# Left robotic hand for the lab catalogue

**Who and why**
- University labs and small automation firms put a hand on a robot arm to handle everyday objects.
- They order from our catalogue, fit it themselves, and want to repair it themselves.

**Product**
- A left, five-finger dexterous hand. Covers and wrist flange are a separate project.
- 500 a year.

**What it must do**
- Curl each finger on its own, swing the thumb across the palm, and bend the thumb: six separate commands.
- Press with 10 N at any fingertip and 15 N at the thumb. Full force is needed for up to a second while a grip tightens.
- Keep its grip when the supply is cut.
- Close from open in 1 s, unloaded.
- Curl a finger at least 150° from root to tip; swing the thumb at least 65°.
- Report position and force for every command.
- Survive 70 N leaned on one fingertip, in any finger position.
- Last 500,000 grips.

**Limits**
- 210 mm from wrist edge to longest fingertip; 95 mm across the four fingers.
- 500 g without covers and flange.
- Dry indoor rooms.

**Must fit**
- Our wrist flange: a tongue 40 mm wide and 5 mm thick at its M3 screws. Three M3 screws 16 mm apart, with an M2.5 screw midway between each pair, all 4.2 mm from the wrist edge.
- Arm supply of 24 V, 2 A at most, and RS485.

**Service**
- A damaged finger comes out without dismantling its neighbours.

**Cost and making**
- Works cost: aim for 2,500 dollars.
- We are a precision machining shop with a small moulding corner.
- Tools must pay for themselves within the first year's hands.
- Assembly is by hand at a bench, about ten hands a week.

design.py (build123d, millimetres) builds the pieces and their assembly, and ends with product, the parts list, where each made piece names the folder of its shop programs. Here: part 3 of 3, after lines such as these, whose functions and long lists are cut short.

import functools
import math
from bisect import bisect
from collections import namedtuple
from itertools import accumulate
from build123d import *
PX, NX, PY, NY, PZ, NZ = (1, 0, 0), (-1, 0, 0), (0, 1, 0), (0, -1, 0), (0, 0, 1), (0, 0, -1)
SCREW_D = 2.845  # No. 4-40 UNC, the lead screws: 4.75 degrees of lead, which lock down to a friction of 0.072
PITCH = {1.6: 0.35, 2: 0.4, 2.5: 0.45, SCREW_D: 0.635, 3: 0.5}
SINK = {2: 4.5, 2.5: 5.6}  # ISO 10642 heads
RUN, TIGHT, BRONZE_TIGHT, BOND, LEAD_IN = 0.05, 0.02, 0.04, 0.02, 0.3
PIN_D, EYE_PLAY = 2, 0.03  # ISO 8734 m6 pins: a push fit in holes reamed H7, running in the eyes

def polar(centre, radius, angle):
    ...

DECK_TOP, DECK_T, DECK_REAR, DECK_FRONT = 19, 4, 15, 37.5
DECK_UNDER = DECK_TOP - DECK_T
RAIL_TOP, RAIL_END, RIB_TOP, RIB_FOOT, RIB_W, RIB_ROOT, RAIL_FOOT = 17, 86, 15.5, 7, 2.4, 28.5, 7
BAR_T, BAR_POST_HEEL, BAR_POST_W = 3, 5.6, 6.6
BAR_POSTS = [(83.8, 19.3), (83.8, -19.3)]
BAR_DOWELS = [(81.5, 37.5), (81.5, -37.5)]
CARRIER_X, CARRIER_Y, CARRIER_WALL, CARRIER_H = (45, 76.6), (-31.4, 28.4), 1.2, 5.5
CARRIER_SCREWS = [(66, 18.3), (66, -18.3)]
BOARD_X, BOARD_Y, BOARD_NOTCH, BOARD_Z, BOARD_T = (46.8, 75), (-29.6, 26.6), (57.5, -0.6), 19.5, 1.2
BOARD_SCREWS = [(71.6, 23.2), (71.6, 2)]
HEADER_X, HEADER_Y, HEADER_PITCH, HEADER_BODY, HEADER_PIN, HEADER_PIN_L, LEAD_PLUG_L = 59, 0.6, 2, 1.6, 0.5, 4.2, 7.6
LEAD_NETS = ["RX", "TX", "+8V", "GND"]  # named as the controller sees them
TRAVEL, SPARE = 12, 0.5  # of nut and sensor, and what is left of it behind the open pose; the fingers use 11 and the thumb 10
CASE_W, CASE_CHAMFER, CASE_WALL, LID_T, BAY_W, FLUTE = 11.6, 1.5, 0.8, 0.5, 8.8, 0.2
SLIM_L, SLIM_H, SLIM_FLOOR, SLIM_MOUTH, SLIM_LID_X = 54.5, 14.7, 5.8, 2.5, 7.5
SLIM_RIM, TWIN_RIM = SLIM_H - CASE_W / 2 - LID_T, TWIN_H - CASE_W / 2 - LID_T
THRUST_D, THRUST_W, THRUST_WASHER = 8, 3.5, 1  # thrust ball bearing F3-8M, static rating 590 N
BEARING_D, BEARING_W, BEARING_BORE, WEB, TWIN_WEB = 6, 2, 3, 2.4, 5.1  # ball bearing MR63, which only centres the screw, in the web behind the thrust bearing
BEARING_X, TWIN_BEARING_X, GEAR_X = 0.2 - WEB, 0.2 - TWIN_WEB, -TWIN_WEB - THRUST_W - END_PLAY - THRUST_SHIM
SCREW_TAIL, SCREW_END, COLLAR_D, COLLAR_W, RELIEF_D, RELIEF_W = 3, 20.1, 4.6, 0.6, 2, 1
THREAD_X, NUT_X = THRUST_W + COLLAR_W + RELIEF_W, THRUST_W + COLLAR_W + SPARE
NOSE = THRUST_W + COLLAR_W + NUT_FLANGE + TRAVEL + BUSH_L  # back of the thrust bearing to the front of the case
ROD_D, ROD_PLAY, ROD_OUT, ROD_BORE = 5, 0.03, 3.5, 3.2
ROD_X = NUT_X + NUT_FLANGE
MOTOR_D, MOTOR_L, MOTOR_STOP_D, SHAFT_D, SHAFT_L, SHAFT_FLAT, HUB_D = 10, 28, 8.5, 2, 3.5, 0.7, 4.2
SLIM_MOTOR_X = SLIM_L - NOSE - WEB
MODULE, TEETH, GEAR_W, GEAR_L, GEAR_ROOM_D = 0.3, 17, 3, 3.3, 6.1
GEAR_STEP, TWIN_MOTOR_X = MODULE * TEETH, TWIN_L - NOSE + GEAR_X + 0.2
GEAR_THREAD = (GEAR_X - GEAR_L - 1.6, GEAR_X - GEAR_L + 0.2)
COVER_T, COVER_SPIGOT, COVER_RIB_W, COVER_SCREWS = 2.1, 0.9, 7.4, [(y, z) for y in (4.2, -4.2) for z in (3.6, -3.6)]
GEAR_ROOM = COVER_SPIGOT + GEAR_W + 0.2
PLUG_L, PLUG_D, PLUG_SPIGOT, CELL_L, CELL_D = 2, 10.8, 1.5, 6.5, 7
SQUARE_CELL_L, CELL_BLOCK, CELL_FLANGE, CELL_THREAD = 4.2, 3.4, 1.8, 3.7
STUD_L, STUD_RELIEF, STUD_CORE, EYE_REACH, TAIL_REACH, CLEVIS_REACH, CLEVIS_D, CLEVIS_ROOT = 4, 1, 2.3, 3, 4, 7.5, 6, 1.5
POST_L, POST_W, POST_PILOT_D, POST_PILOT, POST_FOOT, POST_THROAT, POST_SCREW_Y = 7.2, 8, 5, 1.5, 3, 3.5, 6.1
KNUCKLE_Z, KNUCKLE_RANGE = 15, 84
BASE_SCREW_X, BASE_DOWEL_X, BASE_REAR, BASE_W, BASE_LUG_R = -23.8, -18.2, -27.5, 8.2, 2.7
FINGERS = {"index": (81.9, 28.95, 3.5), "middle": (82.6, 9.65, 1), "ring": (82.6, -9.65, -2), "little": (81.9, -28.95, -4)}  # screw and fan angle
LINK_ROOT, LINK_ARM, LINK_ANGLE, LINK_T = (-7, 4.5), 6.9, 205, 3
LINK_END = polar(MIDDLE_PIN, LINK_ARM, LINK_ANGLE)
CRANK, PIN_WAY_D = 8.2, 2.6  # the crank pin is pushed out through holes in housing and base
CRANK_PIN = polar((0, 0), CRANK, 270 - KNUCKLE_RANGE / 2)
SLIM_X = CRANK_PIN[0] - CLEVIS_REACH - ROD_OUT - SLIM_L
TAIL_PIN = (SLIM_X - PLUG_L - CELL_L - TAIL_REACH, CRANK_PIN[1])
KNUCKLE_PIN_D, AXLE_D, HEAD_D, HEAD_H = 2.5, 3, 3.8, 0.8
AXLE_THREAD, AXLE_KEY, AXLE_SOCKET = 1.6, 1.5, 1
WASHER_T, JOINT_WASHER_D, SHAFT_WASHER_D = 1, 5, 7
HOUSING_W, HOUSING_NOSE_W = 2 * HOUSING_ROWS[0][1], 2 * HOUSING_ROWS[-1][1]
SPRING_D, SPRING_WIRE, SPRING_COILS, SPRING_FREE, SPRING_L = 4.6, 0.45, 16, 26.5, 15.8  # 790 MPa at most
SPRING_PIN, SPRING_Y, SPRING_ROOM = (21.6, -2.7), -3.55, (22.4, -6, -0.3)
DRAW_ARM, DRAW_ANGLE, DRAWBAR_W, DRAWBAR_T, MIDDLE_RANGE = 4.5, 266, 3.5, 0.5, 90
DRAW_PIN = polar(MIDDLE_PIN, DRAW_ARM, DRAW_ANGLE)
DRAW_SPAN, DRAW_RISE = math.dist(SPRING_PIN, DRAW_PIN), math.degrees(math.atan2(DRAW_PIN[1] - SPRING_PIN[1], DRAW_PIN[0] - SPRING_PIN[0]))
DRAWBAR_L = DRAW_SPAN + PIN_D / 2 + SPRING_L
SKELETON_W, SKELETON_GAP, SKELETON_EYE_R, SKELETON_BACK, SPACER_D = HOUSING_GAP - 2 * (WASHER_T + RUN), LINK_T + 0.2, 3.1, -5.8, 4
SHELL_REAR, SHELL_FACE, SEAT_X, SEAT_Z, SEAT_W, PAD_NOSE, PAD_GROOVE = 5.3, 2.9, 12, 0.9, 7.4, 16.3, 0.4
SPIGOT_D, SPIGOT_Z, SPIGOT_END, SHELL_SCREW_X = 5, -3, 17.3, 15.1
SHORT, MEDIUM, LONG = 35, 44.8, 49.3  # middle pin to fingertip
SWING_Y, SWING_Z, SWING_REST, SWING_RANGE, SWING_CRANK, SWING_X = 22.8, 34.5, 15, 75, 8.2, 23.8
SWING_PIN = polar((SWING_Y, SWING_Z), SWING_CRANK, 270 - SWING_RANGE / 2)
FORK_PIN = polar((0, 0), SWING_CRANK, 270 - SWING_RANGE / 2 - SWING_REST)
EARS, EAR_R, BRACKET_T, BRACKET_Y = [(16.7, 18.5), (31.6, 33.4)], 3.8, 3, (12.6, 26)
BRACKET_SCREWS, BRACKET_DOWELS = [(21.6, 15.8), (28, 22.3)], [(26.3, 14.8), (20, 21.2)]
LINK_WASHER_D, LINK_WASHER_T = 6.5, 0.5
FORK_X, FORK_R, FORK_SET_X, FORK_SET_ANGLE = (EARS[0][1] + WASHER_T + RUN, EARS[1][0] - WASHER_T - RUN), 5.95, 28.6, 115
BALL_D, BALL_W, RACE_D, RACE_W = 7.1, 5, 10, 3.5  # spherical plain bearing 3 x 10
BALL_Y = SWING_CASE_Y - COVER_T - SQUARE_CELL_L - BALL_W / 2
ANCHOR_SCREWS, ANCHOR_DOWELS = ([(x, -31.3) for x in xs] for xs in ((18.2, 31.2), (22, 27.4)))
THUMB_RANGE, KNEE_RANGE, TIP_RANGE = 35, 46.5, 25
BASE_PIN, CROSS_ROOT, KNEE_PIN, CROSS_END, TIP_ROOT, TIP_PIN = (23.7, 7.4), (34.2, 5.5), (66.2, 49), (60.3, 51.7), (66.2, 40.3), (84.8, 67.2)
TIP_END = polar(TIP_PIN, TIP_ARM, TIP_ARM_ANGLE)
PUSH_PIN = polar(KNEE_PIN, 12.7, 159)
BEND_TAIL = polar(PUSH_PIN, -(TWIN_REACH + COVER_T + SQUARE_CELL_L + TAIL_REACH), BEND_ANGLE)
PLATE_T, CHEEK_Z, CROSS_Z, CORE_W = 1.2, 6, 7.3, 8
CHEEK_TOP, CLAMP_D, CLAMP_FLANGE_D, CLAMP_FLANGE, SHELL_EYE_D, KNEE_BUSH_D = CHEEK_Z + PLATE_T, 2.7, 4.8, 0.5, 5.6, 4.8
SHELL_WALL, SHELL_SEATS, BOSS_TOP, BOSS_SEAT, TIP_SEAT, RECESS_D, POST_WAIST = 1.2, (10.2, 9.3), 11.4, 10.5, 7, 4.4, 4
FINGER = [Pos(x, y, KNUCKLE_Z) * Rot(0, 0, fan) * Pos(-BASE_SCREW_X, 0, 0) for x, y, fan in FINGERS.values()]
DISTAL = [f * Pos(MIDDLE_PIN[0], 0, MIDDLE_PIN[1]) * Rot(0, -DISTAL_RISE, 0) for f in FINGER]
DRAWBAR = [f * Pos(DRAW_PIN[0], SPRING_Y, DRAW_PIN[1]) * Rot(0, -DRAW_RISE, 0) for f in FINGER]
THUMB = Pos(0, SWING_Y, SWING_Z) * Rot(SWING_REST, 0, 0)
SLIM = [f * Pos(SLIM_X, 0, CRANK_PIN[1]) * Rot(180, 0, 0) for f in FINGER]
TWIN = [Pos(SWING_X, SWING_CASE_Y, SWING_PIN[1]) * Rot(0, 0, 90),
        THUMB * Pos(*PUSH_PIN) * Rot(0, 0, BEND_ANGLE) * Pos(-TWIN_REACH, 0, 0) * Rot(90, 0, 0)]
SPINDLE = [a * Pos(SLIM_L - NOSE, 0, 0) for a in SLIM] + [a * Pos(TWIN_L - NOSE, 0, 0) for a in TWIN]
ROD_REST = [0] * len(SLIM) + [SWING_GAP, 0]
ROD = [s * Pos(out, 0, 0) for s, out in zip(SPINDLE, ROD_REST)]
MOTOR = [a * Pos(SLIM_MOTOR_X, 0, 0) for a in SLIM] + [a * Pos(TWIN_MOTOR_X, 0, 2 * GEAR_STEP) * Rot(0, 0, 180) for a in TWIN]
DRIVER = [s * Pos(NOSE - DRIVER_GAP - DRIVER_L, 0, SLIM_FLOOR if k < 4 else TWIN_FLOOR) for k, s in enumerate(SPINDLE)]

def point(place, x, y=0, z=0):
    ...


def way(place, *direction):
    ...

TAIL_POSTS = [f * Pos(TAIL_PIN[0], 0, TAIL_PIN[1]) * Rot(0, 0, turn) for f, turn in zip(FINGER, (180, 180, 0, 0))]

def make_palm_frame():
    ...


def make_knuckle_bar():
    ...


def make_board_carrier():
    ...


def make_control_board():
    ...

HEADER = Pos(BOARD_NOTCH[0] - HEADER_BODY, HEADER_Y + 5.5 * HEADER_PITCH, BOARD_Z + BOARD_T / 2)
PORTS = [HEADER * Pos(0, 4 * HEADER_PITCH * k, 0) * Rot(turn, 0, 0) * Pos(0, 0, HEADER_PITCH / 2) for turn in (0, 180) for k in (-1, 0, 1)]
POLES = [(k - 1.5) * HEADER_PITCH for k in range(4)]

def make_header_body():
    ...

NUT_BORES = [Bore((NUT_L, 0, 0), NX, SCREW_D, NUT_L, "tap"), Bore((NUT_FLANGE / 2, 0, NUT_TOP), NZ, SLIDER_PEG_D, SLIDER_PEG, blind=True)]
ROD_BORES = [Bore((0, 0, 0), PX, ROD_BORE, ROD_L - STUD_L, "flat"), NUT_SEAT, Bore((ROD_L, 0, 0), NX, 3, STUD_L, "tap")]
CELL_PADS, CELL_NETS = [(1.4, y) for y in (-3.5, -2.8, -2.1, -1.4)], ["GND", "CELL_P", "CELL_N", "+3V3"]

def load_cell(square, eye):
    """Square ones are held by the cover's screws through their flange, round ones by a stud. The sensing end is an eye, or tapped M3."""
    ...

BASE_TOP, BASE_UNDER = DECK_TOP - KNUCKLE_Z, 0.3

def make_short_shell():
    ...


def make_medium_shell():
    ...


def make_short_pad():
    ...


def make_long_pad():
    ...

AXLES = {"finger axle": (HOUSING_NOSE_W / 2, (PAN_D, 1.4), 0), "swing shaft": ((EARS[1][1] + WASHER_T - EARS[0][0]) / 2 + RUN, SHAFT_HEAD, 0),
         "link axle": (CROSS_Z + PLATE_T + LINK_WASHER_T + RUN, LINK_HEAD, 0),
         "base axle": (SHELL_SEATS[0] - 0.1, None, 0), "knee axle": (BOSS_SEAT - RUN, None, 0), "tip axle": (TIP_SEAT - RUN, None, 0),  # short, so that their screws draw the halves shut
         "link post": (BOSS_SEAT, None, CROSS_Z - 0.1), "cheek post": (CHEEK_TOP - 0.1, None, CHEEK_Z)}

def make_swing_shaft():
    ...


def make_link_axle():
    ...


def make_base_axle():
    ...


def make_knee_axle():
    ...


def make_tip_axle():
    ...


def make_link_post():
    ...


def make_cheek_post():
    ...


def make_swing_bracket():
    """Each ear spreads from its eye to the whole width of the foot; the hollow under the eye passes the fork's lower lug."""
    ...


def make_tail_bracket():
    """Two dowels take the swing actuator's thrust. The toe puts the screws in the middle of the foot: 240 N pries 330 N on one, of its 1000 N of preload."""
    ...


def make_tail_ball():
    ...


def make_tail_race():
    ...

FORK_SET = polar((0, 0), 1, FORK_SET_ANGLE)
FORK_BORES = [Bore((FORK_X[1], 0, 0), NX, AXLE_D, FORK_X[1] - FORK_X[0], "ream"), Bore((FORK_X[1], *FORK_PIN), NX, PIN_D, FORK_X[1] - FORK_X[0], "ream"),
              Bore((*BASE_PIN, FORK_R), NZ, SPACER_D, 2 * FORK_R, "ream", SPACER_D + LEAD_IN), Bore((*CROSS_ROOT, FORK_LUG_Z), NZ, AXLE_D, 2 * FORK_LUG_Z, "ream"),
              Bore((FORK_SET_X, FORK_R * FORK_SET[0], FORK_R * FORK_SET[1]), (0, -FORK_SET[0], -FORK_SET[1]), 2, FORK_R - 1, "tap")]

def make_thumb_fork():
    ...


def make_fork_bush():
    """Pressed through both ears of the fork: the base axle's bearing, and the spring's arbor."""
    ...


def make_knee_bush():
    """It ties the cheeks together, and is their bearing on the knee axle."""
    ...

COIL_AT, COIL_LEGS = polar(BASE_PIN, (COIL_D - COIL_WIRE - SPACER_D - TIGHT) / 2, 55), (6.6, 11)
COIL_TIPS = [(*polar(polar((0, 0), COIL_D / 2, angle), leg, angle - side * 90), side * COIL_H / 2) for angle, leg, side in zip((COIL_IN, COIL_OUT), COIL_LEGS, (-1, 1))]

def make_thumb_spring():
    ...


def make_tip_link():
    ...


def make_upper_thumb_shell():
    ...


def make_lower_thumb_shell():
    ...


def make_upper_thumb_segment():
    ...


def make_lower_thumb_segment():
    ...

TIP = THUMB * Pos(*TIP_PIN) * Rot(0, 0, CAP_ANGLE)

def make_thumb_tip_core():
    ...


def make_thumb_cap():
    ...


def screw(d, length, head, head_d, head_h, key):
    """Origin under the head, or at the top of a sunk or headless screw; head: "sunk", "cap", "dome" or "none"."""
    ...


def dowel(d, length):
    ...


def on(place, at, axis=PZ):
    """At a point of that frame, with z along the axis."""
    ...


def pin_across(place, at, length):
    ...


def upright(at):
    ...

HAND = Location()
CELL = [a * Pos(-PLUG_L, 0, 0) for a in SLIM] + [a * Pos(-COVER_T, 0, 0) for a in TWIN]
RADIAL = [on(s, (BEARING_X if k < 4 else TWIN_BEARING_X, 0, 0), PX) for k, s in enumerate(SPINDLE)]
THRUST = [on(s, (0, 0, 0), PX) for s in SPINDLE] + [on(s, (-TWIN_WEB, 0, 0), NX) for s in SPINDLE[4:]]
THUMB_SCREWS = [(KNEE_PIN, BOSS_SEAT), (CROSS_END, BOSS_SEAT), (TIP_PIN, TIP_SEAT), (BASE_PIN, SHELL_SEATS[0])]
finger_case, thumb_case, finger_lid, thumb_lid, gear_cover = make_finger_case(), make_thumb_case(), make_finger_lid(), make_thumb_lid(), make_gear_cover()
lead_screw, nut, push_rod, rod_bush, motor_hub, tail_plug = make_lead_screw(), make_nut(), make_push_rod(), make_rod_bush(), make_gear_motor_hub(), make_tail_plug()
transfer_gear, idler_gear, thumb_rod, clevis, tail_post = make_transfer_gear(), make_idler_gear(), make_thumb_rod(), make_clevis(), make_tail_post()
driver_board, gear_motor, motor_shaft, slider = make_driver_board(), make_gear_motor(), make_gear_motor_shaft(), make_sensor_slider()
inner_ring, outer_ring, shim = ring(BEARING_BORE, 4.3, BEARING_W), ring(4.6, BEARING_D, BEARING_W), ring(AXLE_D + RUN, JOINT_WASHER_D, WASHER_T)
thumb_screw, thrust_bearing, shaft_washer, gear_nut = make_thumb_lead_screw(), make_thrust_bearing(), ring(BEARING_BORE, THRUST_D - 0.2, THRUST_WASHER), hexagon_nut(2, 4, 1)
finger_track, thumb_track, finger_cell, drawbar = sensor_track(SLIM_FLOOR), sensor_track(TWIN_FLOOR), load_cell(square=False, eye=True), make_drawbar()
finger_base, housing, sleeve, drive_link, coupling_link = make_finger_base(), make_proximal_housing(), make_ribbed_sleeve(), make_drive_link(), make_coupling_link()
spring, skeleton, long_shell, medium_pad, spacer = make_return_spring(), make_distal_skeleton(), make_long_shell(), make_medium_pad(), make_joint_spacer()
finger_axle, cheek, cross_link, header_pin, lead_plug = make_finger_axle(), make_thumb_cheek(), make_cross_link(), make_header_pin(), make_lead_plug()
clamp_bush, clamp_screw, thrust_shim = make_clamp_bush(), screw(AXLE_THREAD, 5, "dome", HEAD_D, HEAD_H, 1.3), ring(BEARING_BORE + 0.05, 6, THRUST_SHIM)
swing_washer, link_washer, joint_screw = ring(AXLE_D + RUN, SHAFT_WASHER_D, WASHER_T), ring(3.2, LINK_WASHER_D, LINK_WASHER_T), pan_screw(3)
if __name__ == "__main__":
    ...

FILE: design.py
    pin_6, pin_8, pin_10, pin_12, pin_14 = (dowel(PIN_D, length) for length in (6, 8, 10, 12, 14))
    knuckle_pin, post_screw = dowel(KNUCKLE_PIN_D, HOUSING_W), screw(2, 6, "cap", 3.8, 2, 1.5)
    sunk_25, sunk_2, axle_screw = screw(2.5, 6, "sunk", SINK[2.5], 0, 1.5), screw(2, 6, "sunk", SINK[2], 0, 1.3), screw(AXLE_THREAD, 3, "dome", HEAD_D, HEAD_H, 1.3)
    cap_25, cap_16, dome_2 = screw(2.5, 8, "cap", 4.5, 2.5, 2), screw(1.6, 8, "cap", 3, 1.6, 1.5), screw(2, 5, "dome", HEAD_D, HEAD_H, 1.3)
    assembly = Compound(children=[
        HAND * make_palm_frame(),  # Palm frame-1
        Pos(0, 0, DECK_TOP) * make_knuckle_bar(),  # Knuckle bar-1
        *[Pos(*p, DECK_TOP - 3.8) * pin_6 for p in BAR_DOWELS],  # Bar dowel
        *[on(HAND, (*p, DECK_UNDER - 1.2), NZ) * cap_25 for p in BAR_POSTS],  # Bar screw
        Pos(0, 0, RIB_TOP) * make_board_carrier(),  # Board carrier-1
        *[Pos(*p, RIB_TOP + CARRIER_WALL) * dome_2 for p in CARRIER_SCREWS],  # Carrier screw
        Pos(0, 0, BOARD_Z) * make_control_board(),  # Control board-1
        HEADER * make_header_body(),  # Header body-1
        *[p * Pos(0, y, 0) * header_pin for p in PORTS for y in POLES],  # Header pin
        *[p * lead_plug for p in PORTS],  # Lead plug
        *[Pos(*p, BOARD_Z + BOARD_T) * dome_2 for p in BOARD_SCREWS],  # Board screw
        *[a * finger_case for a in SLIM],  # Finger case
        *[a * thumb_case for a in TWIN],  # Thumb case
        *[a * Pos(0, 0, SLIM_RIM) * finger_lid for a in SLIM],  # Finger lid
        *[a * Pos(0, 0, TWIN_RIM) * thumb_lid for a in TWIN],  # Thumb lid
        *[a * tail_plug for a in SLIM],  # Tail plug
        *[a * gear_cover for a in TWIN],  # Gear cover
        *[on(a, (-COVER_T - CELL_FLANGE, y, z), NX) * cap_16 for a in TWIN for y, z in COVER_SCREWS],  # Cover screw
        *[on(a, (GEAR_ROOM - 0.2, 0, GEAR_STEP), NX) * pin_6 for a in TWIN],  # Idler pin
        *[m * gear_motor for m in MOTOR[:4]],  # Gear motor
        *[m * motor_hub for m in MOTOR[:4]],  # Gear motor hub
        *[m * gear_motor for m in MOTOR[4:]],  # Thumb gear motor
        *[m * motor_shaft for m in MOTOR[4:]],  # Gear motor shaft
        *[on(s, (GEAR_X, 0, 0), PX) * thrust_shim for s in SPINDLE[4:]],  # Thrust shim
        *[s * Pos(GEAR_X, 0, z) * Rot(90, 0, 0) * transfer_gear for s in SPINDLE[4:] for z in (0, 2 * GEAR_STEP)],  # Transfer gear
        *[s * Pos(GEAR_X, 0, GEAR_STEP) * Rot(90, 0, 0) * idler_gear for s in SPINDLE[4:]],  # Idler gear
        *[on(s, (GEAR_X - GEAR_L, 0, 0), NX) * gear_nut for s in SPINDLE[4:]],  # Gear nut
        *[s * lead_screw for s in SPINDLE[:4]],  # Lead screw
        *[s * thumb_screw for s in SPINDLE[4:]],  # Thumb lead screw
        *[r * inner_ring for r in RADIAL],  # Bearing inner ring
        *[r * outer_ring for r in RADIAL],  # Bearing outer ring
        *[t * thrust_bearing for t in THRUST],  # Thrust bearing
        *[t * Pos(0, 0, THRUST_W - THRUST_WASHER) * shaft_washer for t in THRUST],  # Thrust bearing washer
        *[r * Pos(NUT_X, 0, 0) * nut for r in ROD],  # Nut
        *[r * Pos(NUT_X, 0, 0) * slider for r in ROD],  # Sensor slider
        *[s * finger_track for s in SPINDLE[:4]],  # Finger sensor track
        *[s * thumb_track for s in SPINDLE[4:]],  # Thumb sensor track
        *[r * Pos(ROD_X, 0, 0) * push_rod for r in ROD[:4]],  # Push rod
        *[r * Pos(ROD_X, 0, 0) * thumb_rod for r in ROD[4:]],  # Thumb rod
        *[s * Pos(NOSE, 0, 0) * rod_bush for s in SPINDLE],  # Rod bush
        *[d * driver_board for d in DRIVER],  # Driver board
        *[c * finger_cell for c in CELL[:4]],  # Finger load cell
        CELL[4] * load_cell(square=True, eye=False),  # Thumb load cell-1
        CELL[5] * load_cell(square=True, eye=True),  # Bend load cell-1
        *[s * Pos(NOSE + ROD_OUT, 0, 0) * clevis for s in SPINDLE[:4]],  # Clevis
        *[p * tail_post for p in TAIL_POSTS],  # Tail post
        *[pin_across(f, TAIL_PIN, 8) * pin_8 for f in FINGER],  # Tail pin
        *[on(p, (0, POST_SCREW_Y, POST_THROAT), NZ) * post_screw for p in TAIL_POSTS],  # Post screw
        *[f * finger_base for f in FINGER],  # Finger base
        *[f * Pos(BASE_SCREW_X, 0, BASE_TOP + BAR_T) * sunk_25 for f in FINGER],  # Base screw
        *[f * Pos(BASE_DOWEL_X, 0, BASE_UNDER) * pin_6 for f in FINGER],  # Base dowel
        *[f * housing for f in FINGER],  # Proximal housing
        *[f * sleeve for f in FINGER],  # Ribbed sleeve
        *[f * Pos(0, LINK_T / 2, 0) * Rot(90, 0, 0) * drive_link for f in FINGER],  # Drive link
        *[f * Pos(0, LINK_T / 2, 0) * Rot(90, 0, 0) * coupling_link for f in FINGER],  # Coupling link
        *[d * Pos(0, DRAWBAR_T / 2, 0) * Rot(90, 0, 0) * drawbar for d in DRAWBAR],  # Drawbar
        *[on(d, (-DRAWBAR_L, 0, 0), PX) * spring for d in DRAWBAR],  # Return spring
        *[pin_across(f, DRAW_PIN, 8) * pin_8 for f in FINGER],  # Drawbar pin
        *[pin_across(f, SPRING_PIN, 13.6) * pin_12 for f in FINGER],  # Abutment pin
        *[pin_across(f, (0, 0), HOUSING_W) * knuckle_pin for f in FINGER],  # Knuckle pin
        *[pin_across(f, CRANK_PIN, 6) * pin_6 for f in FINGER],  # Crank pin
        *[pin_across(f, LINK_ROOT, 8) * pin_8 for f in FINGER],  # Link pin
        *[pin_across(f, LINK_END, 6) * pin_6 for f in FINGER],  # Link end pin
        *[d * skeleton for d in DISTAL],  # Distal skeleton
        *[d * Rot(0, 0, -90) * finger_axle for d in DISTAL],  # Finger axle
        *[d * Rot(0, 0, 90) * spacer for d in DISTAL],  # Joint spacer
        *[on(d, (0, side * SKELETON_W / 2, 0), (0, side, 0)) * shim for d in DISTAL for side in (1, -1)],  # Shim
        *[on(d, (0, -HOUSING_NOSE_W / 2, 0), NY) * joint_screw for d in DISTAL],  # Joint screw
        *[d * Pos(SHELL_SCREW_X, 0, SEAT_Z) * sunk_2 for d in DISTAL],  # Shell screw
        DISTAL[0] * make_short_shell(),  # Short shell-1
        *[d * long_shell for d in DISTAL[1:3]],  # Long shell
        DISTAL[3] * make_medium_shell(),  # Medium shell-1
        DISTAL[0] * make_short_pad(),  # Short pad-1
        DISTAL[1] * make_long_pad(),  # Long pad-1
        DISTAL[2] * Pos(LONG - MEDIUM, 0, 0) * medium_pad,  # Medium pad-1
        DISTAL[3] * medium_pad,  # Medium pad-2
        HAND * make_swing_bracket(),  # Swing bracket-1
        *[Pos(*p, DECK_TOP + BRACKET_T) * sunk_25 for p in BRACKET_SCREWS],  # Bracket screw
        HAND * make_tail_bracket(),  # Tail bracket-1
        *[on(HAND, (*p, DECK_UNDER), NZ) * cap_25 for p in ANCHOR_SCREWS],  # Tail bracket screw
        *[Pos(*p, DECK_UNDER + 0.2) * pin_6 for p in BRACKET_DOWELS + ANCHOR_DOWELS],  # Bracket dowel
        on(HAND, (SWING_X, BALL_Y, SWING_PIN[1]), PY) * make_tail_race(),  # Tail bearing race-1
        on(HAND, (SWING_X, BALL_Y, SWING_PIN[1]), PY) * make_tail_ball(),  # Tail bearing ball-1
        on(HAND, (SWING_X, BALL_Y - BALL_W / 2, SWING_PIN[1]), NY) * screw(3, 8, "dome", 5.7, 1.65, 2),  # Tail screw-1
        THUMB * make_thumb_fork(),  # Thumb fork-1
        upright(BASE_PIN) * make_fork_bush(),  # Fork bush-1
        THUMB * Pos(*COIL_AT) * make_thumb_spring(),  # Thumb spring-1
        THUMB * Pos((EARS[0][0] + EARS[1][1] + WASHER_T) / 2, 0, 0) * make_swing_shaft(),  # Swing shaft-1
        *[on(THUMB, (x, 0, 0), PX) * swing_washer for x in (EARS[1][1] + RUN, FORK_X[0] - WASHER_T, FORK_X[1])],  # Shaft washer
        on(THUMB, (EARS[1][1] + RUN + WASHER_T, 0, 0), PX) * axle_screw,  # Axle screw-1
        on(THUMB, FORK_BORES[-1].at, (0, *FORK_SET)) * Pos(0, 0, AXLE_D / 2 + 3.98 - FORK_R) * screw(2, 4, "none", 0, 0, 0.9),  # Set screw-1
        on(THUMB, (FORK_X[0] + 0.1, *FORK_PIN), PX) * pin_10,  # Swing pin-1
        *[THUMB * Pos(0, 0, z) * cheek for z in (CHEEK_Z, -CHEEK_Z - PLATE_T)],  # Thumb cheek
        *[THUMB * Pos(0, 0, z) * cross_link for z in (CROSS_Z, -CROSS_Z - PLATE_T)],  # Cross link
        THUMB * Pos(0, 0, -LINK_T / 2) * make_tip_link(),  # Tip link-1
        upright(BASE_PIN) * make_base_axle(),  # Base axle-1
        upright(CROSS_ROOT) * make_link_axle(),  # Link axle-1
        upright(KNEE_PIN) * make_knee_axle(),  # Knee axle-1
        upright(KNEE_PIN) * make_knee_bush(),  # Knee bush-1
        upright(CROSS_END) * make_link_post(),  # Link post-1
        upright(TIP_ROOT) * make_cheek_post(),  # Cheek post-1
        upright(TIP_PIN) * make_tip_axle(),  # Tip axle-1
        on(THUMB, (*CROSS_ROOT, -AXLES["link axle"][0]), NZ) * axle_screw,  # Axle screw-2
        *[on(THUMB, (*CROSS_ROOT, side * AXLES["link axle"][0]), (0, 0, -side)) * link_washer for side in (1, -1)],  # Link washer
        *[on(THUMB, (*p, side * seat), (0, 0, side)) * axle_screw for p, seat in THUMB_SCREWS for side in (1, -1)],  # Axle screw
        *[THUMB * Pos(*TIP_ROOT, side * CHEEK_TOP) * Rot(0, -90 * side, 0) * clamp_bush for side in (1, -1)],  # Clamp bush
        *[on(THUMB, (*TIP_ROOT, side * SHELL_SEATS[1]), (0, 0, side)) * clamp_screw for side in (1, -1)],  # Cheek screw
        THUMB * Pos(*BEND_TAIL, -7) * pin_14,  # Bend tail pin-1
        THUMB * Pos(*PUSH_PIN, -6) * pin_12,  # Push pin-1
        THUMB * Pos(*TIP_END, -4) * pin_8,  # Link pin-5
        THUMB * make_upper_thumb_shell(),  # Upper thumb shell-1
        THUMB * make_lower_thumb_shell(),  # Lower thumb shell-1
        THUMB * make_upper_thumb_segment(),  # Upper thumb segment-1
        THUMB * make_lower_thumb_segment(),  # Lower thumb segment-1
        TIP * make_thumb_tip_core(),  # Thumb tip core-1
        TIP * make_thumb_cap(),  # Thumb cap-1
    ])

    def made(material, finish, *names):
        return {name: {"folder": name.lower().replace(" ", "_"), "material": material, "finish": finish} for name in names}

    def bought(what, *names, **more):
        return {name: {"bought": what, "finish": "stainless steel", **more} for name in names}

    def pins(d, length, *names, finish="steel"):
        return bought(f"hardened dowel pin {d:g} m6 x {length}, steel, ISO 8734", *names, material="hardened steel, 60 HRC", finish=finish, grams=round(0.006 * d * d * length, 2))

    def thread(male, d, start, end):
        return {"male": male, "d": d, "pitch": PITCH[d], "from": list(start), "to": list(end)}

    def tapped(bores):
        return [thread(False, b.d, b.at, Vector(b.at) + Vector(b.along) * b.depth) for b in bores if b.kind == "tap"]

    # A 10 x 20 coreless motor (1.6 mN m per root watt, 60 uH, 0.04 A idle) on a two-stage head (80%); built to order, as are the sensors
    VOLTS, OHMS, TORQUE_CONSTANT, IDLE_AMPS, RATIO, HEAD_EFFICIENCY, RATED_AMPS, PEAK_AMPS, THREAD_FRICTION = 8, 3.5, 3, 0.04, 20, 0.8, 0.45, 1.8, 0.15
    PUSH_STOP = 250  # newtons on the load cell, at which a driver stops its motor
    motor_name = f"coreless planetary gear motor {MOTOR_D} x {MOTOR_L}, {VOLTS} V, {OHMS} ohm, {RATIO}:1, 1250 rpm, 0.02 N m at {RATED_AMPS} A continuous, 0.085 N m at {PEAK_AMPS} A for 1 s"
    sensor_name = f"linear potentiometer element 10 k, {TRAVEL} mm travel, with spring wiper"
    cell_name = "strain-gauge load cell 500 N, 750 N safe, 1 k bridge"
    bearing_name, thrust_name = "ball bearing MR63, 3 x 6 x 2", "thrust ball bearing F3-8M, 3 x 8 x 3.5"
    header_name = "edge-mount pin header 2 x 12, 2.00 mm"
    pieces = {
        **made("aluminium 7075-T6", "#55565c anodised aluminium", "Palm frame", "Knuckle bar"),
        **made("aluminium 7075-T6", "#3a3a3e anodised aluminium", "Finger base"),
        **made("aluminium 7075-T6", "#1c1c1e anodised aluminium", "Distal skeleton", "Coupling link", "Thumb fork", "Thumb cheek", "Tip link", "Swing bracket", "Tail bracket"),
        **made("aluminium 6061-T6", "#1c1c1e anodised aluminium", "Proximal housing", "Upper thumb segment", "Lower thumb segment", "Thumb tip core"),
        **made("aluminium 6061-T6", "polished aluminium", "Short shell", "Medium shell", "Long shell"),
        **made("aluminium 6061-T6", "aluminium", "Finger case", "Thumb case", "Gear cover", "Tail plug"),
        **made("aluminium 5052-H32", "aluminium", "Finger lid", "Thumb lid"),
        **made("stainless steel 303", "stainless steel", "Lead screw", "Thumb lead screw", "Clevis", "Clamp bush", *map(str.capitalize, AXLES)),
        **made("alloy steel 42CrMo4", "nickel", "Cross link"),
        **made("aluminium 7075-T6", "aluminium", "Tail post"),
        **made("alloy steel 42CrMo4", "blackened steel", "Drive link"),
        **made("phosphor bronze", "bronze", "Nut", "Rod bush", "Idler gear", "Fork bush", "Knee bush"), **made("phosphor bronze", "nickel", "Joint spacer"),
        **made("steel C45", "steel", "Transfer gear"), **made("steel C45", "nickel", "Push rod", "Thumb rod"),
        **made("spring steel", "steel", "Return spring", "Thumb spring"), **made("spring steel", "blackened steel", "Drawbar"),
        **made("rubber NBR", "#252527 rubber", "Ribbed sleeve", "Short pad", "Medium pad", "Long pad", "Thumb cap"),
        **made("PC-ABS", "#2a292c plastic", "Upper thumb shell", "Lower thumb shell", "Board carrier"),
        **made("FR4", "green", "Control board", "Driver board"),
        **bought(f"{motor_name}, D socket", "Gear motor", material="steel", finish="nickel", grams=10.5), **bought(f"{motor_name}, D socket", "Gear motor hub", material="steel", grams=0.5),
        **bought(f"{motor_name}, D shaft", "Thumb gear motor", material="steel", finish="nickel", grams=10.5), **bought(f"{motor_name}, D shaft", "Gear motor shaft", material="steel", grams=0.7),
        **bought(header_name, "Header body", material="PA6", finish="black plastic", grams=0.2),
        **bought(header_name, "Header pin", material="brass", finish="gold", grams=0.02),
        **bought("crimp housing 2.00 mm, 4-way, with contacts", "Lead plug", material="PA6", finish="black plastic", grams=0.25),
        **bought(bearing_name, "Bearing inner ring", "Bearing outer ring", material="bearing steel", grams=0.1),
        **bought(thrust_name, "Thrust bearing", material="bearing steel", grams=0.55), **bought(thrust_name, "Thrust bearing washer", material="bearing steel", grams=0.3),
        **bought(sensor_name, "Finger sensor track", "Thumb sensor track", material="FR4", finish="black plastic", grams=0.1),
        **bought(sensor_name, "Sensor slider", material="PA6", finish="white plastic", grams=0.02),
        **bought(f"{cell_name}, round 7, with M3 stud and eye", "Finger load cell", material="stainless steel", grams=2.5, threads=[thread(True, 3, (0, 0, 0), (PLUG_L + PLUG_SPIGOT, 0, 0))]),
        **bought(f"{cell_name}, square flange {CASE_W}, tapped M3", "Thumb load cell", material="stainless steel", grams=2.4, threads=[thread(False, 3, (-SQUARE_CELL_L, 0, 0), (CELL_THREAD - SQUARE_CELL_L, 0, 0))]),
        **bought(f"{cell_name}, square flange {CASE_W}, with eye", "Bend load cell", material="stainless steel", grams=3.4),
        **bought("spherical plain bearing 3 x 10 x 5", "Tail bearing race", "Tail bearing ball", material="bearing steel", grams=1.1),
        **pins(PIN_D, 6, "Bar dowel", "Bracket dowel", "Base dowel", "Crank pin", "Link end pin", "Idler pin"), **pins(PIN_D, 8, "Tail pin", "Link pin", "Drawbar pin"),
        **pins(PIN_D, 10, "Swing pin"), **pins(PIN_D, 12, "Abutment pin", "Push pin"), **pins(PIN_D, 14, "Bend tail pin"), **pins(KNUCKLE_PIN_D, HOUSING_W, "Knuckle pin", finish="blackened steel"),
        **bought("ISO10642 M2.5x6 class 10.9 zinc plated", "Base screw", finish="zinc steel"), **bought("ISO4762 M2.5x8 class 12.9", "Bar screw", finish="blackened steel"),
        **bought("ISO10642 M2.5x6", "Bracket screw"), **bought("ISO10642 M2x6", "Shell screw"),
        **bought("ISO4762 M2.5x8", "Tail bracket screw"), **bought("ISO4762 M1.6x8", "Cover screw"), **bought("ISO4035 M2", "Gear nut"),
        **bought("ISO4762 M2x6", "Post screw"), **bought("ISO7380 M3x8", "Tail screw"), **bought("ISO4026 M2x4", "Set screw"),
        **bought("wafer head socket screw M1.6x3", "Axle screw", material="stainless steel", grams=0.1, threads=[thread(True, AXLE_THREAD, (0, 0, 0), (0, 0, -3))]),
        **bought("wafer head socket screw M1.6x5", "Cheek screw", material="stainless steel", grams=0.13, threads=[thread(True, AXLE_THREAD, (0, 0, 0), (0, 0, -5))]),
        **bought("wafer head socket screw M2x5", "Carrier screw", material="stainless steel", grams=0.19, threads=[thread(True, 2, (0, 0, 0), (0, 0, -5))]),
        **bought("thread-forming wafer head screw 2x5", "Board screw", material="steel", grams=0.17, threads=[{**thread(True, 2, (0, 0, 0), (0, 0, -5)), "pitch": -0.6}]),
        **bought("precision shim 3 x 6 x 0.3, graded from 0.1 to 0.5", "Thrust shim", material="stainless steel", grams=0.05),
        **bought("ISO7045 M2x3", "Joint screw"), **bought(f"plain washer 3.2 x {LINK_WASHER_D} x {LINK_WASHER_T}", "Link washer", material="stainless steel", grams=0.1),
        **bought(f"ground thrust washer {AXLE_D} x {SHAFT_WASHER_D} x {WASHER_T}", "Shaft washer", material="stainless steel", grams=0.25),
        **bought(f"ground shim washer {AXLE_D} x {JOINT_WASHER_D} x {WASHER_T}", "Shim", material="stainless steel", grams=0.1)}
    stud = [thread(True, 3, (-STUD_RELIEF, 0, 0), (-STUD_L, 0, 0))]
    power = [thread(True, SCREW_D, (THREAD_X, 0, 0), (SCREW_END, 0, 0))]

    for name, planned in {"Lead screw": power, "Thumb lead screw": [*power, thread(True, SHAFT_D, *((x, 0, 0) for x in GEAR_THREAD))], "Nut": tapped(NUT_BORES),
                          "Push rod": tapped(ROD_BORES), "Clevis": stud}.items():
        pieces[name]["threads"] = planned

    # A nut is soldered into its bare rod first, the thumb's in a jig that lines the lugs up with the eye; the rod is then washed through and the tap run in again.
    # Fixing threads are set with threadlocker, cold, and after all soldering. A clevis is backed off its shoulder by under half a turn to line up with the nut's lugs,
    # and its pin keeps it so; a finger's tail eye is lined up as the plug is bonded.
    # "glue" in a round metal seat is retaining compound, which heat undoes; a pin takes it on its trailing end only, so that none passes the eye.
    # At a lead it is the silicone that fills the mouth of the case.
    bodies, joins, joints, stops, loops, couples, springs, drives, tools, order = {"palm": ["Palm frame-1"]}, [], [], [], [], [], [], [], [], []
    cells = [*(f"Finger load cell-{k + 1}" for k in range(len(FINGERS))), "Thumb load cell-1", "Bend load cell-1"]

    def copies(k, *names):
        return [f"{name}-{k}" for name in names]

    def hinge(name, parent, child, place, at, axis, **more):  # links and tails list no range: they swing only as their loops lead them
        joints.append({"name": name, "type": "hinge", "on": parent, "moves": child, "at": point(place, *at), "axis": way(place, *axis), **more})

    def pinned(first, second, place, at, axis):
        loops.append({"between": [first, second], "at": point(place, *at), "axis": way(place, *axis)})

    def put(names, place=None, direction=None, travel=30):
        return {"put": [names] if isinstance(names, str) else names, **({"from": way(place, *direction), "travel": travel} if direction else {})}

    def motor_parts(k):
        return copies(k, "Gear motor", "Gear motor hub") if k < 5 else copies(k - 4, "Thumb gear motor", "Gear motor shaft")

    def drive(joint, k, arm, degrees, stroke):
        """The screw pushes 62 N at the motor's continuous 0.45 A and 268 N at the driver's limit of 1.8 A; a tenth less behind the thumb's gears.
        The driver stops the motor at 250 N by the load cell. The screw runs at 13.2 mm/s unloaded:
        a finger shuts in 0.83 s, which is 210 degrees a second over its two joints.

        10 N on a long fingertip takes 128 N at half stroke and 178 N at both ends, or 140 N (1.0 A) and 203 N (1.4 A) with 0.15 of friction in the pins.
        15 N on the thumb takes, with that friction, at most 180 N to bend against its spring and 186 N (1.4 A) to swing.
        "rated" is the continuous figure, which moves a finger against its spring. "peak" tightens a grip, for a second at most,
        which warms the winding by 36 K: the motor is then switched off, and the screw holds.
        """
        lead = PITCH[SCREW_D]
        radius = (SCREW_D - 0.65 * lead) / 2
        slope = math.atan(lead / (2 * math.pi * radius)) + math.atan(THREAD_FRICTION / math.cos(math.radians(30)))
        per_amp = TORQUE_CONSTANT * RATIO * HEAD_EFFICIENCY * (1 if k < 5 else 0.9) / (radius * math.tan(slope)) * arm / 1000
        speed = (VOLTS - IDLE_AMPS * OHMS) / TORQUE_CONSTANT * 1000 / RATIO / (2 * math.pi) * lead
        drives.append({"joint": joint, "by": motor_parts(k), "rated": round(per_amp * (RATED_AMPS - IDLE_AMPS), 2), "peak": round(min(per_amp * (PEAK_AMPS - IDLE_AMPS), PUSH_STOP * arm / 1000), 2),
                       "speed": round(speed * degrees / stroke), "brake": True})  # there is no brake: the screw locks itself

    def crank_drive(joint, k, crank, degrees):
        """Rated at the ends of the swing, where the crank's arm is shortest."""
        arm, half_stroke = polar((0, 0), crank, degrees / 2)
        drive(joint, k, arm, degrees, 2 * half_stroke)

    def actuator(k, name, parent, tail_x):
        """Bodies, joints and joins of actuator k, and the steps that build it. Rod and spindle are soldered and pressed at the bench, before they meet."""
        place, spindle, t = (SLIM + TWIN)[k - 1], SPINDLE[k - 1], k - 4
        case, lid, track, lead, rod, *end = (copies(t, "Thumb case", "Thumb lid", "Thumb sensor track", "Thumb lead screw", "Thumb rod") if t > 0 else
                                             copies(k, "Finger case", "Finger lid", "Finger sensor track", "Lead screw", "Push rod", "Clevis"))
        motor, shaft, inner, outer, thrust, washer, runner, wiper, bush, board = motor_parts(k) + copies(
            k, "Bearing inner ring", "Bearing outer ring", "Thrust bearing", "Thrust bearing washer", "Nut", "Sensor slider", "Rod bush", "Driver board")
        cell, spare = cells[k - 1], SPARE + ROD_REST[k - 1]
        bodies.update({f"{name} case": [case, lid, track, cell, motor, outer, thrust, bush, board], f"{name} rod": [rod, *end, runner, wiper], f"{name} screw": [lead, inner, washer]})
        joins.extend([[inner, lead, "press"], [washer, lead, "press"], [outer, case, "glue"], [thrust, case, "glue"], [rod, runner, "solder"], [wiper, runner, "glue"], [bush, case, "press"],
                      [motor, case, "glue"], [board, case, "glue"], [track, case, "glue"], [track, board, "solder"], [lid, case, "glue"]])
        hinge(f"{name} tail", parent, f"{name} case", place, (tail_x, 0, 0), PY)  # the swing actuator's is a ball that its rod eye keeps in one plane
        joints.append({"name": f"{name} stroke", "type": "slide", "on": f"{name} case", "moves": f"{name} rod", "at": point(spindle, NOSE), "axis": way(place, *PX), "range": [-spare, TRAVEL - spare]})
        hinge(f"{name} screw", f"{name} case", f"{name} screw", spindle, (-WEB / 2, 0, 0), NX)
        couples.append({"follows": f"{name} screw", "drive": f"{name} stroke", "ratio": 360 / PITCH[SCREW_D], "between": [lead, runner]})
        spindle_steps = [put(lead), put([washer, thrust], place, NX), put([inner, outer], place, NX)]
        if t > 0:
            first, last, screws = f"Transfer gear-{2 * t - 1}", f"Transfer gear-{2 * t}", [f"Cover screw-{4 * t - j}" for j in range(4)]
            (idler, pin, cover, lock, packing), (back, back_washer) = copies(t, "Idler gear", "Idler pin", "Gear cover", "Gear nut", "Thrust shim"), copies(k + 2, "Thrust bearing", "Thrust bearing washer")
            bodies[f"{name} case"] += [cover, pin, back, *screws]
            bodies[f"{name} screw"] += [first, lock, back_washer, packing]
            bodies.update({f"{name} idler": [idler], f"{name} motor": [shaft, last]})
            joins.extend([[back, case, "glue"], [back_washer, lead, "press"], [last, shaft, "glue"], [pin, cover, "glue"]])
            hinge(f"{name} idler", f"{name} case", f"{name} idler", place, (2.5, 0, GEAR_STEP), NX)
            hinge(f"{name} motor", f"{name} case", f"{name} motor", place, (TWIN_MOTOR_X, 0, 2 * GEAR_STEP), NX)
            couples.extend([{"follows": f"{name} idler", "drive": f"{name} screw", "ratio": -1, "between": [idler, first]},
                            {"follows": f"{name} motor", "drive": f"{name} idler", "ratio": -1, "between": [last, idler]}])
            rear_steps = [put([back, back_washer], place, NX), put(packing, place, NX), put(first, place, NX), put(lock, place, NX), put([motor, shaft], place, NX, 40), put(last, place, NX), put(idler, place, NX),
                          {"group": f"{name} cover", "steps": [put(cover), put(pin, place, PX)]}, put(f"@{name} cover", place, NX), put(cell, place, NX), put(screws, place, NX)]
        else:
            plug = f"Tail plug-{k}"
            bodies[f"{name} case"].append(plug)
            bodies[f"{name} screw"].append(shaft)  # the motor's hub slides onto the screw, and drives it by its flat
            joins.append([plug, case, "glue"])
            rear_steps = [put([motor, shaft], place, NX, 40), {"group": f"{name} tail", "steps": [put(plug), put(cell, place, NX)]}, put(f"@{name} tail", place, NX)]
        spindle_steps += [{"group": f"{name} rod", "steps": [put(rod), put(runner, place, NX), *(put(part, place, PX) for part in (bush, *end))]}, put(f"@{name} rod", place, PX)]
        return [put(case), {"group": f"{name} spindle", "steps": spindle_steps}, put(f"@{name} spindle", place, PX, 45), put(wiper, place, PZ), put(track, place, PZ),
                *rear_steps, put(board, place, PZ), put(lid, place, PZ)]

    def side_view(p):
        return p[0], 0, p[1]

    order += [put("Palm frame-1"), put(["Bar dowel-1", "Bar dowel-2"], HAND, PZ), put("Knuckle bar-1", HAND, PZ), put(["Bar screw-1", "Bar screw-2"], HAND, NZ)]
    joins += [["Bar dowel-1", "Palm frame-1", "glue"], ["Bar dowel-2", "Palm frame-1", "glue"]]
    tips = [("Short shell-1", "Short pad-1", SHORT), ("Long shell-1", "Long pad-1", LONG), ("Long shell-2", "Medium pad-1", LONG), ("Medium shell-1", "Medium pad-2", MEDIUM)]
    for k, (name, f, d, (shell, pad, length)) in enumerate(zip(FINGERS, FINGER, DISTAL, tips), 1):
        base, proximal, grip, crank, link, coil, bar, bones, bearing, post = copies(
            k, "Finger base", "Proximal housing", "Ribbed sleeve", "Drive link", "Coupling link", "Return spring", "Drawbar", "Distal skeleton", "Joint spacer", "Tail post")
        knuckle, crank_pin, root_pin, end_pin, draw_pin, abutment, tail_pin, locator, middle, keeper = copies(
            k, "Knuckle pin", "Crank pin", "Link pin", "Link end pin", "Drawbar pin", "Abutment pin", "Tail pin", "Base dowel", "Finger axle", "Joint screw")
        shims, b = [f"Shim-{2 * k - 1}", f"Shim-{2 * k}"], DRAWBAR[k - 1]
        hinge(f"{name} knuckle", "palm", f"{name} proximal", f, (0, 0, 0), NY, range=[0, KNUCKLE_RANGE])
        hinge(f"{name} middle joint", f"{name} proximal", f"{name} distal", d, (0, 0, 0), NY, range=[0, MIDDLE_RANGE])
        hinge(f"{name} link", "palm", f"{name} link", f, side_view(LINK_ROOT), NY)
        hinge(f"{name} drawbar", f"{name} distal", f"{name} drawbar", b, (0, 0, 0), PY)
        stops += [{"joint": f"{name} knuckle", "at": at, "between": pair} for at, pair in ((0, [proximal, base]), (KNUCKLE_RANGE, [bearing, link]))]
        bodies.update({f"{name} proximal": [proximal, grip, crank, knuckle, abutment, middle, keeper], f"{name} link": [link], f"{name} drawbar": [bar, coil],
                       f"{name} distal": [bones, bearing, *shims, shell, pad, end_pin, draw_pin, f"Shell screw-{k}"]})
        steps = actuator(k, name, "palm", TAIL_PIN[0] - SLIM_X)
        bodies[f"{name} rod"].append(crank_pin)
        pinned(f"{name} link", f"{name} distal", f, side_view(LINK_END), PY)
        pinned(f"{name} rod", f"{name} proximal", f, side_view(CRANK_PIN), PY)
        loops.append({"between": [f"{name} drawbar", f"{name} proximal"], "type": "slot", "at": point(b, -DRAW_SPAN), "axis": way(b, *PY), "along": way(b, *PX)})
        springs.append({"copy": coil, "from": [f"{name} drawbar", point(b, -DRAWBAR_L)], "to": [f"{name} proximal", point(b, SPRING_L - DRAWBAR_L)]})
        bonded = {proximal: [knuckle, abutment, grip], base: [root_pin, locator], bones: [end_pin, draw_pin, *shims], f"Clevis-{k}": [crank_pin], post: [tail_pin], shell: [pad]}
        joins += [[bearing, bones, "press"], *([part, holder, "glue"] for holder, parts in bonded.items() for part in parts)]
        crank_drive(f"{name} knuckle", k, CRANK, KNUCKLE_RANGE)
        tools.append({"on": pad, "at": point(d, length - 10, 0, 4), "payload_kg": 1})
        steps += [put(post, f, PZ), put(tail_pin, TAIL_POSTS[k - 1], NY), put(crank, f, PX), put(crank_pin, f, PY), put(base, f, PZ), put(locator, f, PZ), put(link, f, PZ), put(root_pin, f, PY),
                  {"group": f"{name} skeleton", "steps": [put(bones), put(bearing, f, PY), put(shims[0], f, PY), put(shims[1], f, NY)]}, put(f"@{name} skeleton", f, PX), put(end_pin, f, PY),
                  put(proximal, f, PX, 70), put(knuckle, f, PY),
                  {"group": f"{name} spring", "steps": [put(bar), put(coil, b, PX)]}, put(f"@{name} spring", f, NZ), put(draw_pin, f, PY), put(abutment, f, PY),
                  put(grip, f, PX, 60), put(middle, f, PY), put(keeper, f, NY),  # the axle pushes out a slave pin, over which the sleeve has passed
                  put(shell, d, PX), put(f"Shell screw-{k}", d, PZ), put(pad, d, PX, 45)]
        order += [{"group": f"{name} finger", "steps": steps}, put(f"@{name} finger", HAND, NZ, 40), put(f"Base screw-{k}", HAND, PZ), put(f"Post screw-{k}", HAND, NZ)]

    hinge("thumb swing", "palm", "thumb fork", THUMB, (SWING_X, 0, 0), PX, range=[0, SWING_RANGE])
    hinge("thumb bend", "thumb fork", "thumb base", THUMB, BASE_PIN, NZ, range=[0, THUMB_RANGE])
    hinge("thumb middle joint", "thumb base", "thumb middle", THUMB, KNEE_PIN, NZ, range=[0, KNEE_RANGE])
    hinge("thumb tip joint", "thumb middle", "thumb tip", THUMB, TIP_PIN, NZ, range=[0, TIP_RANGE])
    hinge("thumb cross links", "thumb fork", "thumb cross links", THUMB, CROSS_ROOT, NZ)
    hinge("thumb tip link", "thumb base", "thumb tip link", THUMB, TIP_ROOT, NZ)
    bodies.update({"thumb fork": ["Thumb fork-1", "Fork bush-1", "Thumb spring-1", "Swing shaft-1", "Set screw-1", "Swing pin-1", "Link axle-1", "Axle screw-1", "Axle screw-2",
                                  "Shaft washer-1", "Shaft washer-2", "Shaft washer-3", "Link washer-1", "Link washer-2"],
                   "thumb base": ["Thumb cheek-1", "Thumb cheek-2", "Base axle-1", "Cheek post-1", "Bend tail pin-1", "Upper thumb shell-1", "Lower thumb shell-1", "Axle screw-9", "Axle screw-10",
                                  "Knee bush-1", "Clamp bush-1", "Clamp bush-2", "Cheek screw-1", "Cheek screw-2"],
                   "thumb middle": ["Upper thumb segment-1", "Lower thumb segment-1", "Knee axle-1", "Link post-1", "Tip axle-1", "Push pin-1", *(f"Axle screw-{k}" for k in range(3, 9))],
                   "thumb tip": ["Thumb tip core-1", "Thumb cap-1", "Link pin-5"], "thumb cross links": ["Cross link-1", "Cross link-2"], "thumb tip link": ["Tip link-1"]})
    swing_steps = actuator(5, "swing", "palm", -COVER_T - SQUARE_CELL_L - BALL_W / 2)
    bend_steps = actuator(6, "bend", "thumb base", -COVER_T - SQUARE_CELL_L - TAIL_REACH)
    bodies["swing case"] += ["Tail bearing ball-1", "Tail screw-1"]
    pinned("swing rod", "thumb fork", HAND, (SWING_X, *SWING_PIN), PX)
    pinned("thumb cross links", "thumb middle", THUMB, CROSS_END, PZ)
    pinned("thumb tip link", "thumb tip", THUMB, TIP_END, PZ)
    pinned("bend rod", "thumb middle", THUMB, PUSH_PIN, PZ)
    springs.append({"copy": "Thumb spring-1", **{end: [part, point(THUMB * Pos(*COIL_AT), *tip)] for end, part, tip in zip(("from", "to"), ("thumb fork", "thumb base"), COIL_TIPS)}})
    crank_drive("thumb swing", 5, SWING_CRANK, SWING_RANGE)
    drive("thumb bend", 6, 15, THUMB_RANGE, 10)  # the rod's lever falls from 18 to 12 as the thumb bends, and the load's falls faster
    tools.append({"on": "Thumb cap-1", "at": point(TIP, 18, -2), "payload_kg": 1.5})
    joins += [["Swing pin-1", "Thumb fork-1", "glue"], ["Bend tail pin-1", "Thumb cheek-1", "glue"], ["Bend tail pin-1", "Thumb cheek-2", "glue"],
              ["Link pin-5", "Thumb tip core-1", "glue"], ["Shaft washer-2", "Thumb fork-1", "glue"], ["Shaft washer-3", "Thumb fork-1", "glue"],
              ["Thumb cap-1", "Thumb tip core-1", "glue"], ["Tail bearing race-1", "Tail bracket-1", "glue"], ["Fork bush-1", "Thumb fork-1", "press"],
              ["Link axle-1", "Thumb fork-1", "glue"], ["Push pin-1", "Lower thumb segment-1", "glue"], *([f"Bracket dowel-{k}", "Palm frame-1", "glue"] for k in range(1, 5)),
              *([part, f"Thumb cheek-{k}", "glue"] for part in ("Base axle-1", "Knee bush-1") for k in (1, 2))]
    thumb_steps = [
        *bend_steps, put("Bend tail pin-1", THUMB, PZ), put("Thumb cheek-2", THUMB, NZ),
        {"group": "fork", "steps": [put("Thumb fork-1"), put("Thumb spring-1", THUMB, PY), put("Fork bush-1", THUMB, PZ), put("Shaft washer-2", THUMB, NX, 5), put("Shaft washer-3", THUMB, PX, 10)]},
        put("@fork", THUMB, (0.3, -1, 0)), put(["Base axle-1", "Cheek post-1", "Knee bush-1"], THUMB, PZ), put("Knee axle-1", THUMB, PZ),
        put("Tip link-1", THUMB, PZ), put("Thumb cheek-1", THUMB, PZ), put("Cross link-1", THUMB, PZ), put("Link washer-1", THUMB, PZ), put("Link axle-1", THUMB, PZ), put("Link post-1", THUMB, NZ),
        put("Cross link-2", THUMB, NZ), put("Link washer-2", THUMB, NZ), put("Axle screw-2", THUMB, NZ), put("Thumb tip core-1", THUMB, PX), put("Link pin-5", THUMB, PZ), put("Lower thumb segment-1", THUMB, NZ),
        put(["Push pin-1", "Tip axle-1"], THUMB, PZ), put("Upper thumb segment-1", THUMB, PZ), put("Thumb cap-1", TIP, PX),
        put("Clamp bush-1", THUMB, PZ), put("Clamp bush-2", THUMB, NZ), put("Lower thumb shell-1", THUMB, NZ), put("Upper thumb shell-1", THUMB, PZ),
        put(["Cheek screw-1", *(f"Axle screw-{k}" for k in range(3, 11, 2))], THUMB, PZ), put(["Cheek screw-2", *(f"Axle screw-{k}" for k in range(4, 11, 2))], THUMB, NZ)]
    header_pins = [f"Header pin-{k + 1}" for k in range(len(PORTS) * len(POLES))]
    # A plug holds by its spring contacts and pulls off by hand
    joins += [join for k, pin in enumerate(header_pins) for join in ([pin, "Control board-1", "solder"], [pin, f"Lead plug-{k // len(POLES) + 1}", "press"])]
    order += [put("Board carrier-1", HAND, PZ), put(["Carrier screw-1", "Carrier screw-2"], HAND, PZ),
              {"group": "controller", "steps": [put("Control board-1"), put(["Header body-1", *header_pins], HAND, NX, 10)]}, put("@controller", HAND, PZ), put(["Board screw-1", "Board screw-2"], HAND, PZ),
              put(["Bracket dowel-1", "Bracket dowel-2"], HAND, PZ), put("Swing bracket-1", HAND, PZ), put(["Bracket screw-1", "Bracket screw-2"], HAND, PZ),
              {"group": "thumb", "steps": thumb_steps}, put("@thumb", THUMB, PY, 40), put("Swing shaft-1", HAND, NX), put("Shaft washer-1", HAND, PX, 10), put("Axle screw-1", HAND, PX, 10),
              put("Set screw-1", THUMB, (0, *FORK_SET), 10),
              {"group": "swing actuator", "steps": swing_steps}, put("@swing actuator", HAND, NY, 70), put("Swing pin-1", HAND, NX),
              {"group": "tail bracket", "steps": [put("Tail bracket-1"), put(["Tail bearing race-1", "Tail bearing ball-1"], HAND, PY)]}, put("@tail bracket", HAND, NY),
              put(["Bracket dowel-3", "Bracket dowel-4"], HAND, NZ), put(["Tail bracket screw-1", "Tail bracket screw-2"], HAND, NZ), put("Tail screw-1", HAND, NY),
              *({"put": [f"Lead plug-{k}"], "path": [[-5, 0, 0], [0, 0, 10]]} for k in range(len(PORTS), 0, -1))]

    def curl(*degrees):
        return {f"{name} knuckle": angle for name, angle in zip(FINGERS, degrees)}

    # Supply: 24 V, 2 A at peak, and RS485 come by the arm's own cable to the wrist socket J7, fused at 2.5 A; the arm's stop circuit cuts them, and the screws then hold the grip.
    # Rails: 8 V, 5 A from the control board's converter, to each of the six leads through a 2 A fuse; 3.3 V from a regulator on each board.
    # Each lead (8 V, GND, TX, RX) joins a port J1 to J6 to the driver board in its actuator. There an H-bridge feeds the motor by two wires (0.45 A, 1.8 A for a second),
    # an amplifier reads the load cell by four, and the potentiometer reaches it by its own pins. The leads are plugged in, as the hand works, and pass clear of J7.
    # A motor that holds 10 N on a fingertip takes 0.5 to 1.1 A from the rail; the controller reads the six currents, and allows them 4.8 A together.
    LEADS = {  # port; lengths and way of the sleeved part; where the sleeve ends, and its heading; length and way of the bare wires
        "index": (3, [86, (32, 28, 4), (29.5, 31, 10), (32, 31, 18), (40, 32, 21.5), (56, 33.5, 20), (67, 33.5, 21), (72, 29.5, 23), (68, 25.6, 25)], (62, 25.4, 25), NX, [27, (44, 23, 24)]),
        "middle": (2, [116, (32, 6.6, 4), (29.5, 3.4, 10), (31.5, 6, 18), (33, 6, 26), (41, 11, 29.5), (50, 16, 29.5), (66, 21, 28), (77, 18, 26), (78, 9, 25), (70, 6, 25)], (62, 6.4, 25), NX, [27, (44, 10, 24.5)]),
        "ring": (1, [106, (32, -10, 4), (29.5, -13.4, 10), (32, -13, 18), (40, -17, 24.5), (54, -23, 26.5), (66, -24, 25), (74, -16, 24.5), (69, -6, 25.5)], (61, -2.5, 26), (-1, 0.3, 0), [26, (44, 2, 25)]),
        "little": (4, [116, (32, -24, 4), (29.5, -20, 10), (32, -21, 18), (42, -24, 22.5), (56, -33, 23), (70, -31, 26), (75, -18, 28.5), (69, -4, 29.5)], (60, -0.5, 29.5), (-1, 0.15, 0), [32, (48, 1, 28.5), (41.5, 1, 23)]),
        "swing": (5, [65, (25.5, -32, 47), (33, -38, 43), (43, -36, 37), (46, -27, 32)], (42, -9, 30), (-0.3, 1, -0.2), [32, (39.5, 4, 26), (42, 11, 19.5)]),
        "bend": (6, [60, point(THUMB, 39, 7), (37, 18, 32), (35, 6, 26), "frame", 30, (36.6, -14, 26), (38, -9, 33)], (39.5, -1, 33), (0.1, 1, -0.1), [32, (40, 12, 29), (41, 18.5, 21.5)])}
    THUMB_TIE = {"tie": "Palm frame-1", "at": (DECK_FRONT - 1.1, -6.5, DECK_TOP + 1.4), "along": NY}  # takes the swing's pull off the plug
    harnesses = []

    def pads(k, ref, direction=NX):
        return {"board": f"Driver board-{k}", "ref": ref, "out": way(DRIVER[k - 1], *direction)}

    def tails(copy, place, at, direction):
        return {"on": copy, "by": "lead", "at": point(place, *at), "out": way(place, *direction), "row": way(place, *PY), "pitch": 0.8}

    def wires(nets, colours, size, amps):
        return [[net, f"a.{pin}", f"b.{pin}", f"{size} {colour}", load] for pin, (net, colour, load) in enumerate(zip(nets, colours, amps), 1)]

    for k, (name, a) in enumerate(zip([*FINGERS, "swing", "bend"], SLIM + TWIN), 1):
        if k < 5:
            z = SLIM_FLOOR + 1.1
            motor = pads(k, "J2"), 23, [(13, 3, z), (4.5, 2.6, z - 0.2)], tails(motor_parts(k)[0], a, (SLIM_MOTOR_X - MOTOR_L - 0.5, 1.2, 4.1), PZ)
            gauge = pads(k, "J3"), 32, [(13, -3, z), (1, -3, z), (-3, -2.6, z)], tails(cells[k - 1], a, (-PLUG_L - CELL_L / 2, -1.5, 3.2), (0, -0.4, 0.9))
        else:
            motor = pads(k, "J4", PX), 9, [(31.8, -2.8, 15.8)], tails(motor_parts(k)[0], a, (TWIN_MOTOR_X + MOTOR_L + 0.5, -2.4, 11.7), PZ)
            gauge = pads(k, "J3"), 17, [(-1.5, -2.6, 17), (-3.7, -1.5, 12)], tails(cells[k - 1], a, (-COVER_T - CELL_BLOCK / 2, 0, CASE_W / 2), PZ)
        for what, (start, length, via, end), strands in (("motor", motor, wires(["M1", "M2"], ["red", "blue"], "AWG28 PTFE", [0.45] * 2)),
                                                 ("load cell", gauge, wires(CELL_NETS, ["black", "green", "white", "red"], "AWG36 PTFE", [0.004] * 4))):
            harnesses.append({"name": f"{name} {what}", "after": f"Driver board-{k}", "ends": {"a": start, "b": end}, "runs": [["a", length, *(point(a, *p) for p in via), "b"]], "wires": strands})
        port, sleeved, breakout, heading, bare = LEADS[name]
        plug, (inside, x, z, tilt) = f"Lead plug-{port}", (21, SLIM_LID_X - 1, SLIM_FLOOR + 1.5, 0.08) if k < 5 else (7, 1, TWIN_RIM - 0.3, 0.5)
        ends = {"a": pads(k, "J1"), "b": {"on": "Header body-1", "drawn": plug, "by": "Dupont 2.0 4", "at": point(PORTS[port - 1], -LEAD_PLUG_L), "out": NX, "row": way(PORTS[port - 1], *PY),
                                          "after": plug, "keyed": "any port serves: one bus, and each actuator has its address; the black wire marks the way round"}}
        holds = {"case": {"by": "glue", "on": bodies[f"{name} case"][0], "at": point(a, x, 0, z), "along": way(a, -1, 0, tilt)}, "fan": {"at": breakout, "along": heading},
                 **({"frame": THUMB_TIE} if "frame" in sleeved else {})}
        harnesses.append({"name": f"{name} lead", "after": f"Driver board-{k}", "ends": ends, "holds": holds,
                          "runs": [["a", inside, "case"], {"via": ["case", *sleeved, "fan"], "cover": "sleeve"}, ["fan", *bare, "b"]],
                          "wires": wires(LEAD_NETS, ["white", "yellow", "red", "black"], "AWG28 flex", [0.01, 0.01, 0.5, 0.5])})

    product = {
        "name": "Five-finger dexterous hand, left", "yearly": 500, "part_of": "robot arm", "stands": False, "mounted": ["Palm frame-1"],
        "pieces": pieces, "bodies": bodies, "joins": joins, "joints": joints, "stops": stops, "loops": loops, "couples": couples, "springs": springs, "drives": drives, "tools": tools, "order": order, "harnesses": harnesses,
        "show": [{"move": curl(*[KNUCKLE_RANGE] * 4), "seconds": 1}, {"move": curl(0, 0, 0, 0), "seconds": 0.9},
                 {"move": {"thumb swing": SWING_RANGE - 1}, "seconds": 0.9}, {"move": {"thumb bend": 14, **curl(42, 42, 60, 70)}, "seconds": 0.9},
                 {"move": {"thumb bend": 0, **curl(0, 0, 0, 0)}, "seconds": 0.8}, {"move": {"thumb bend": 28}, "seconds": 0.8},
                 {"move": {"thumb bend": 0, "thumb swing": 0}, "seconds": 0.9}],
        "spec": {"grams": 395,
                 "volts": 24, "watts": 48,
                 "loads": [{"on": tool["on"], "at": tool["at"], "newtons": 10 * tool["payload_kg"], "way": push}
                           for tool, push in ((tools[4], way(TIP, *PY)), (tools[1], way(DISTAL[1], *NZ)))]}}  # the thumb, and the longest finger
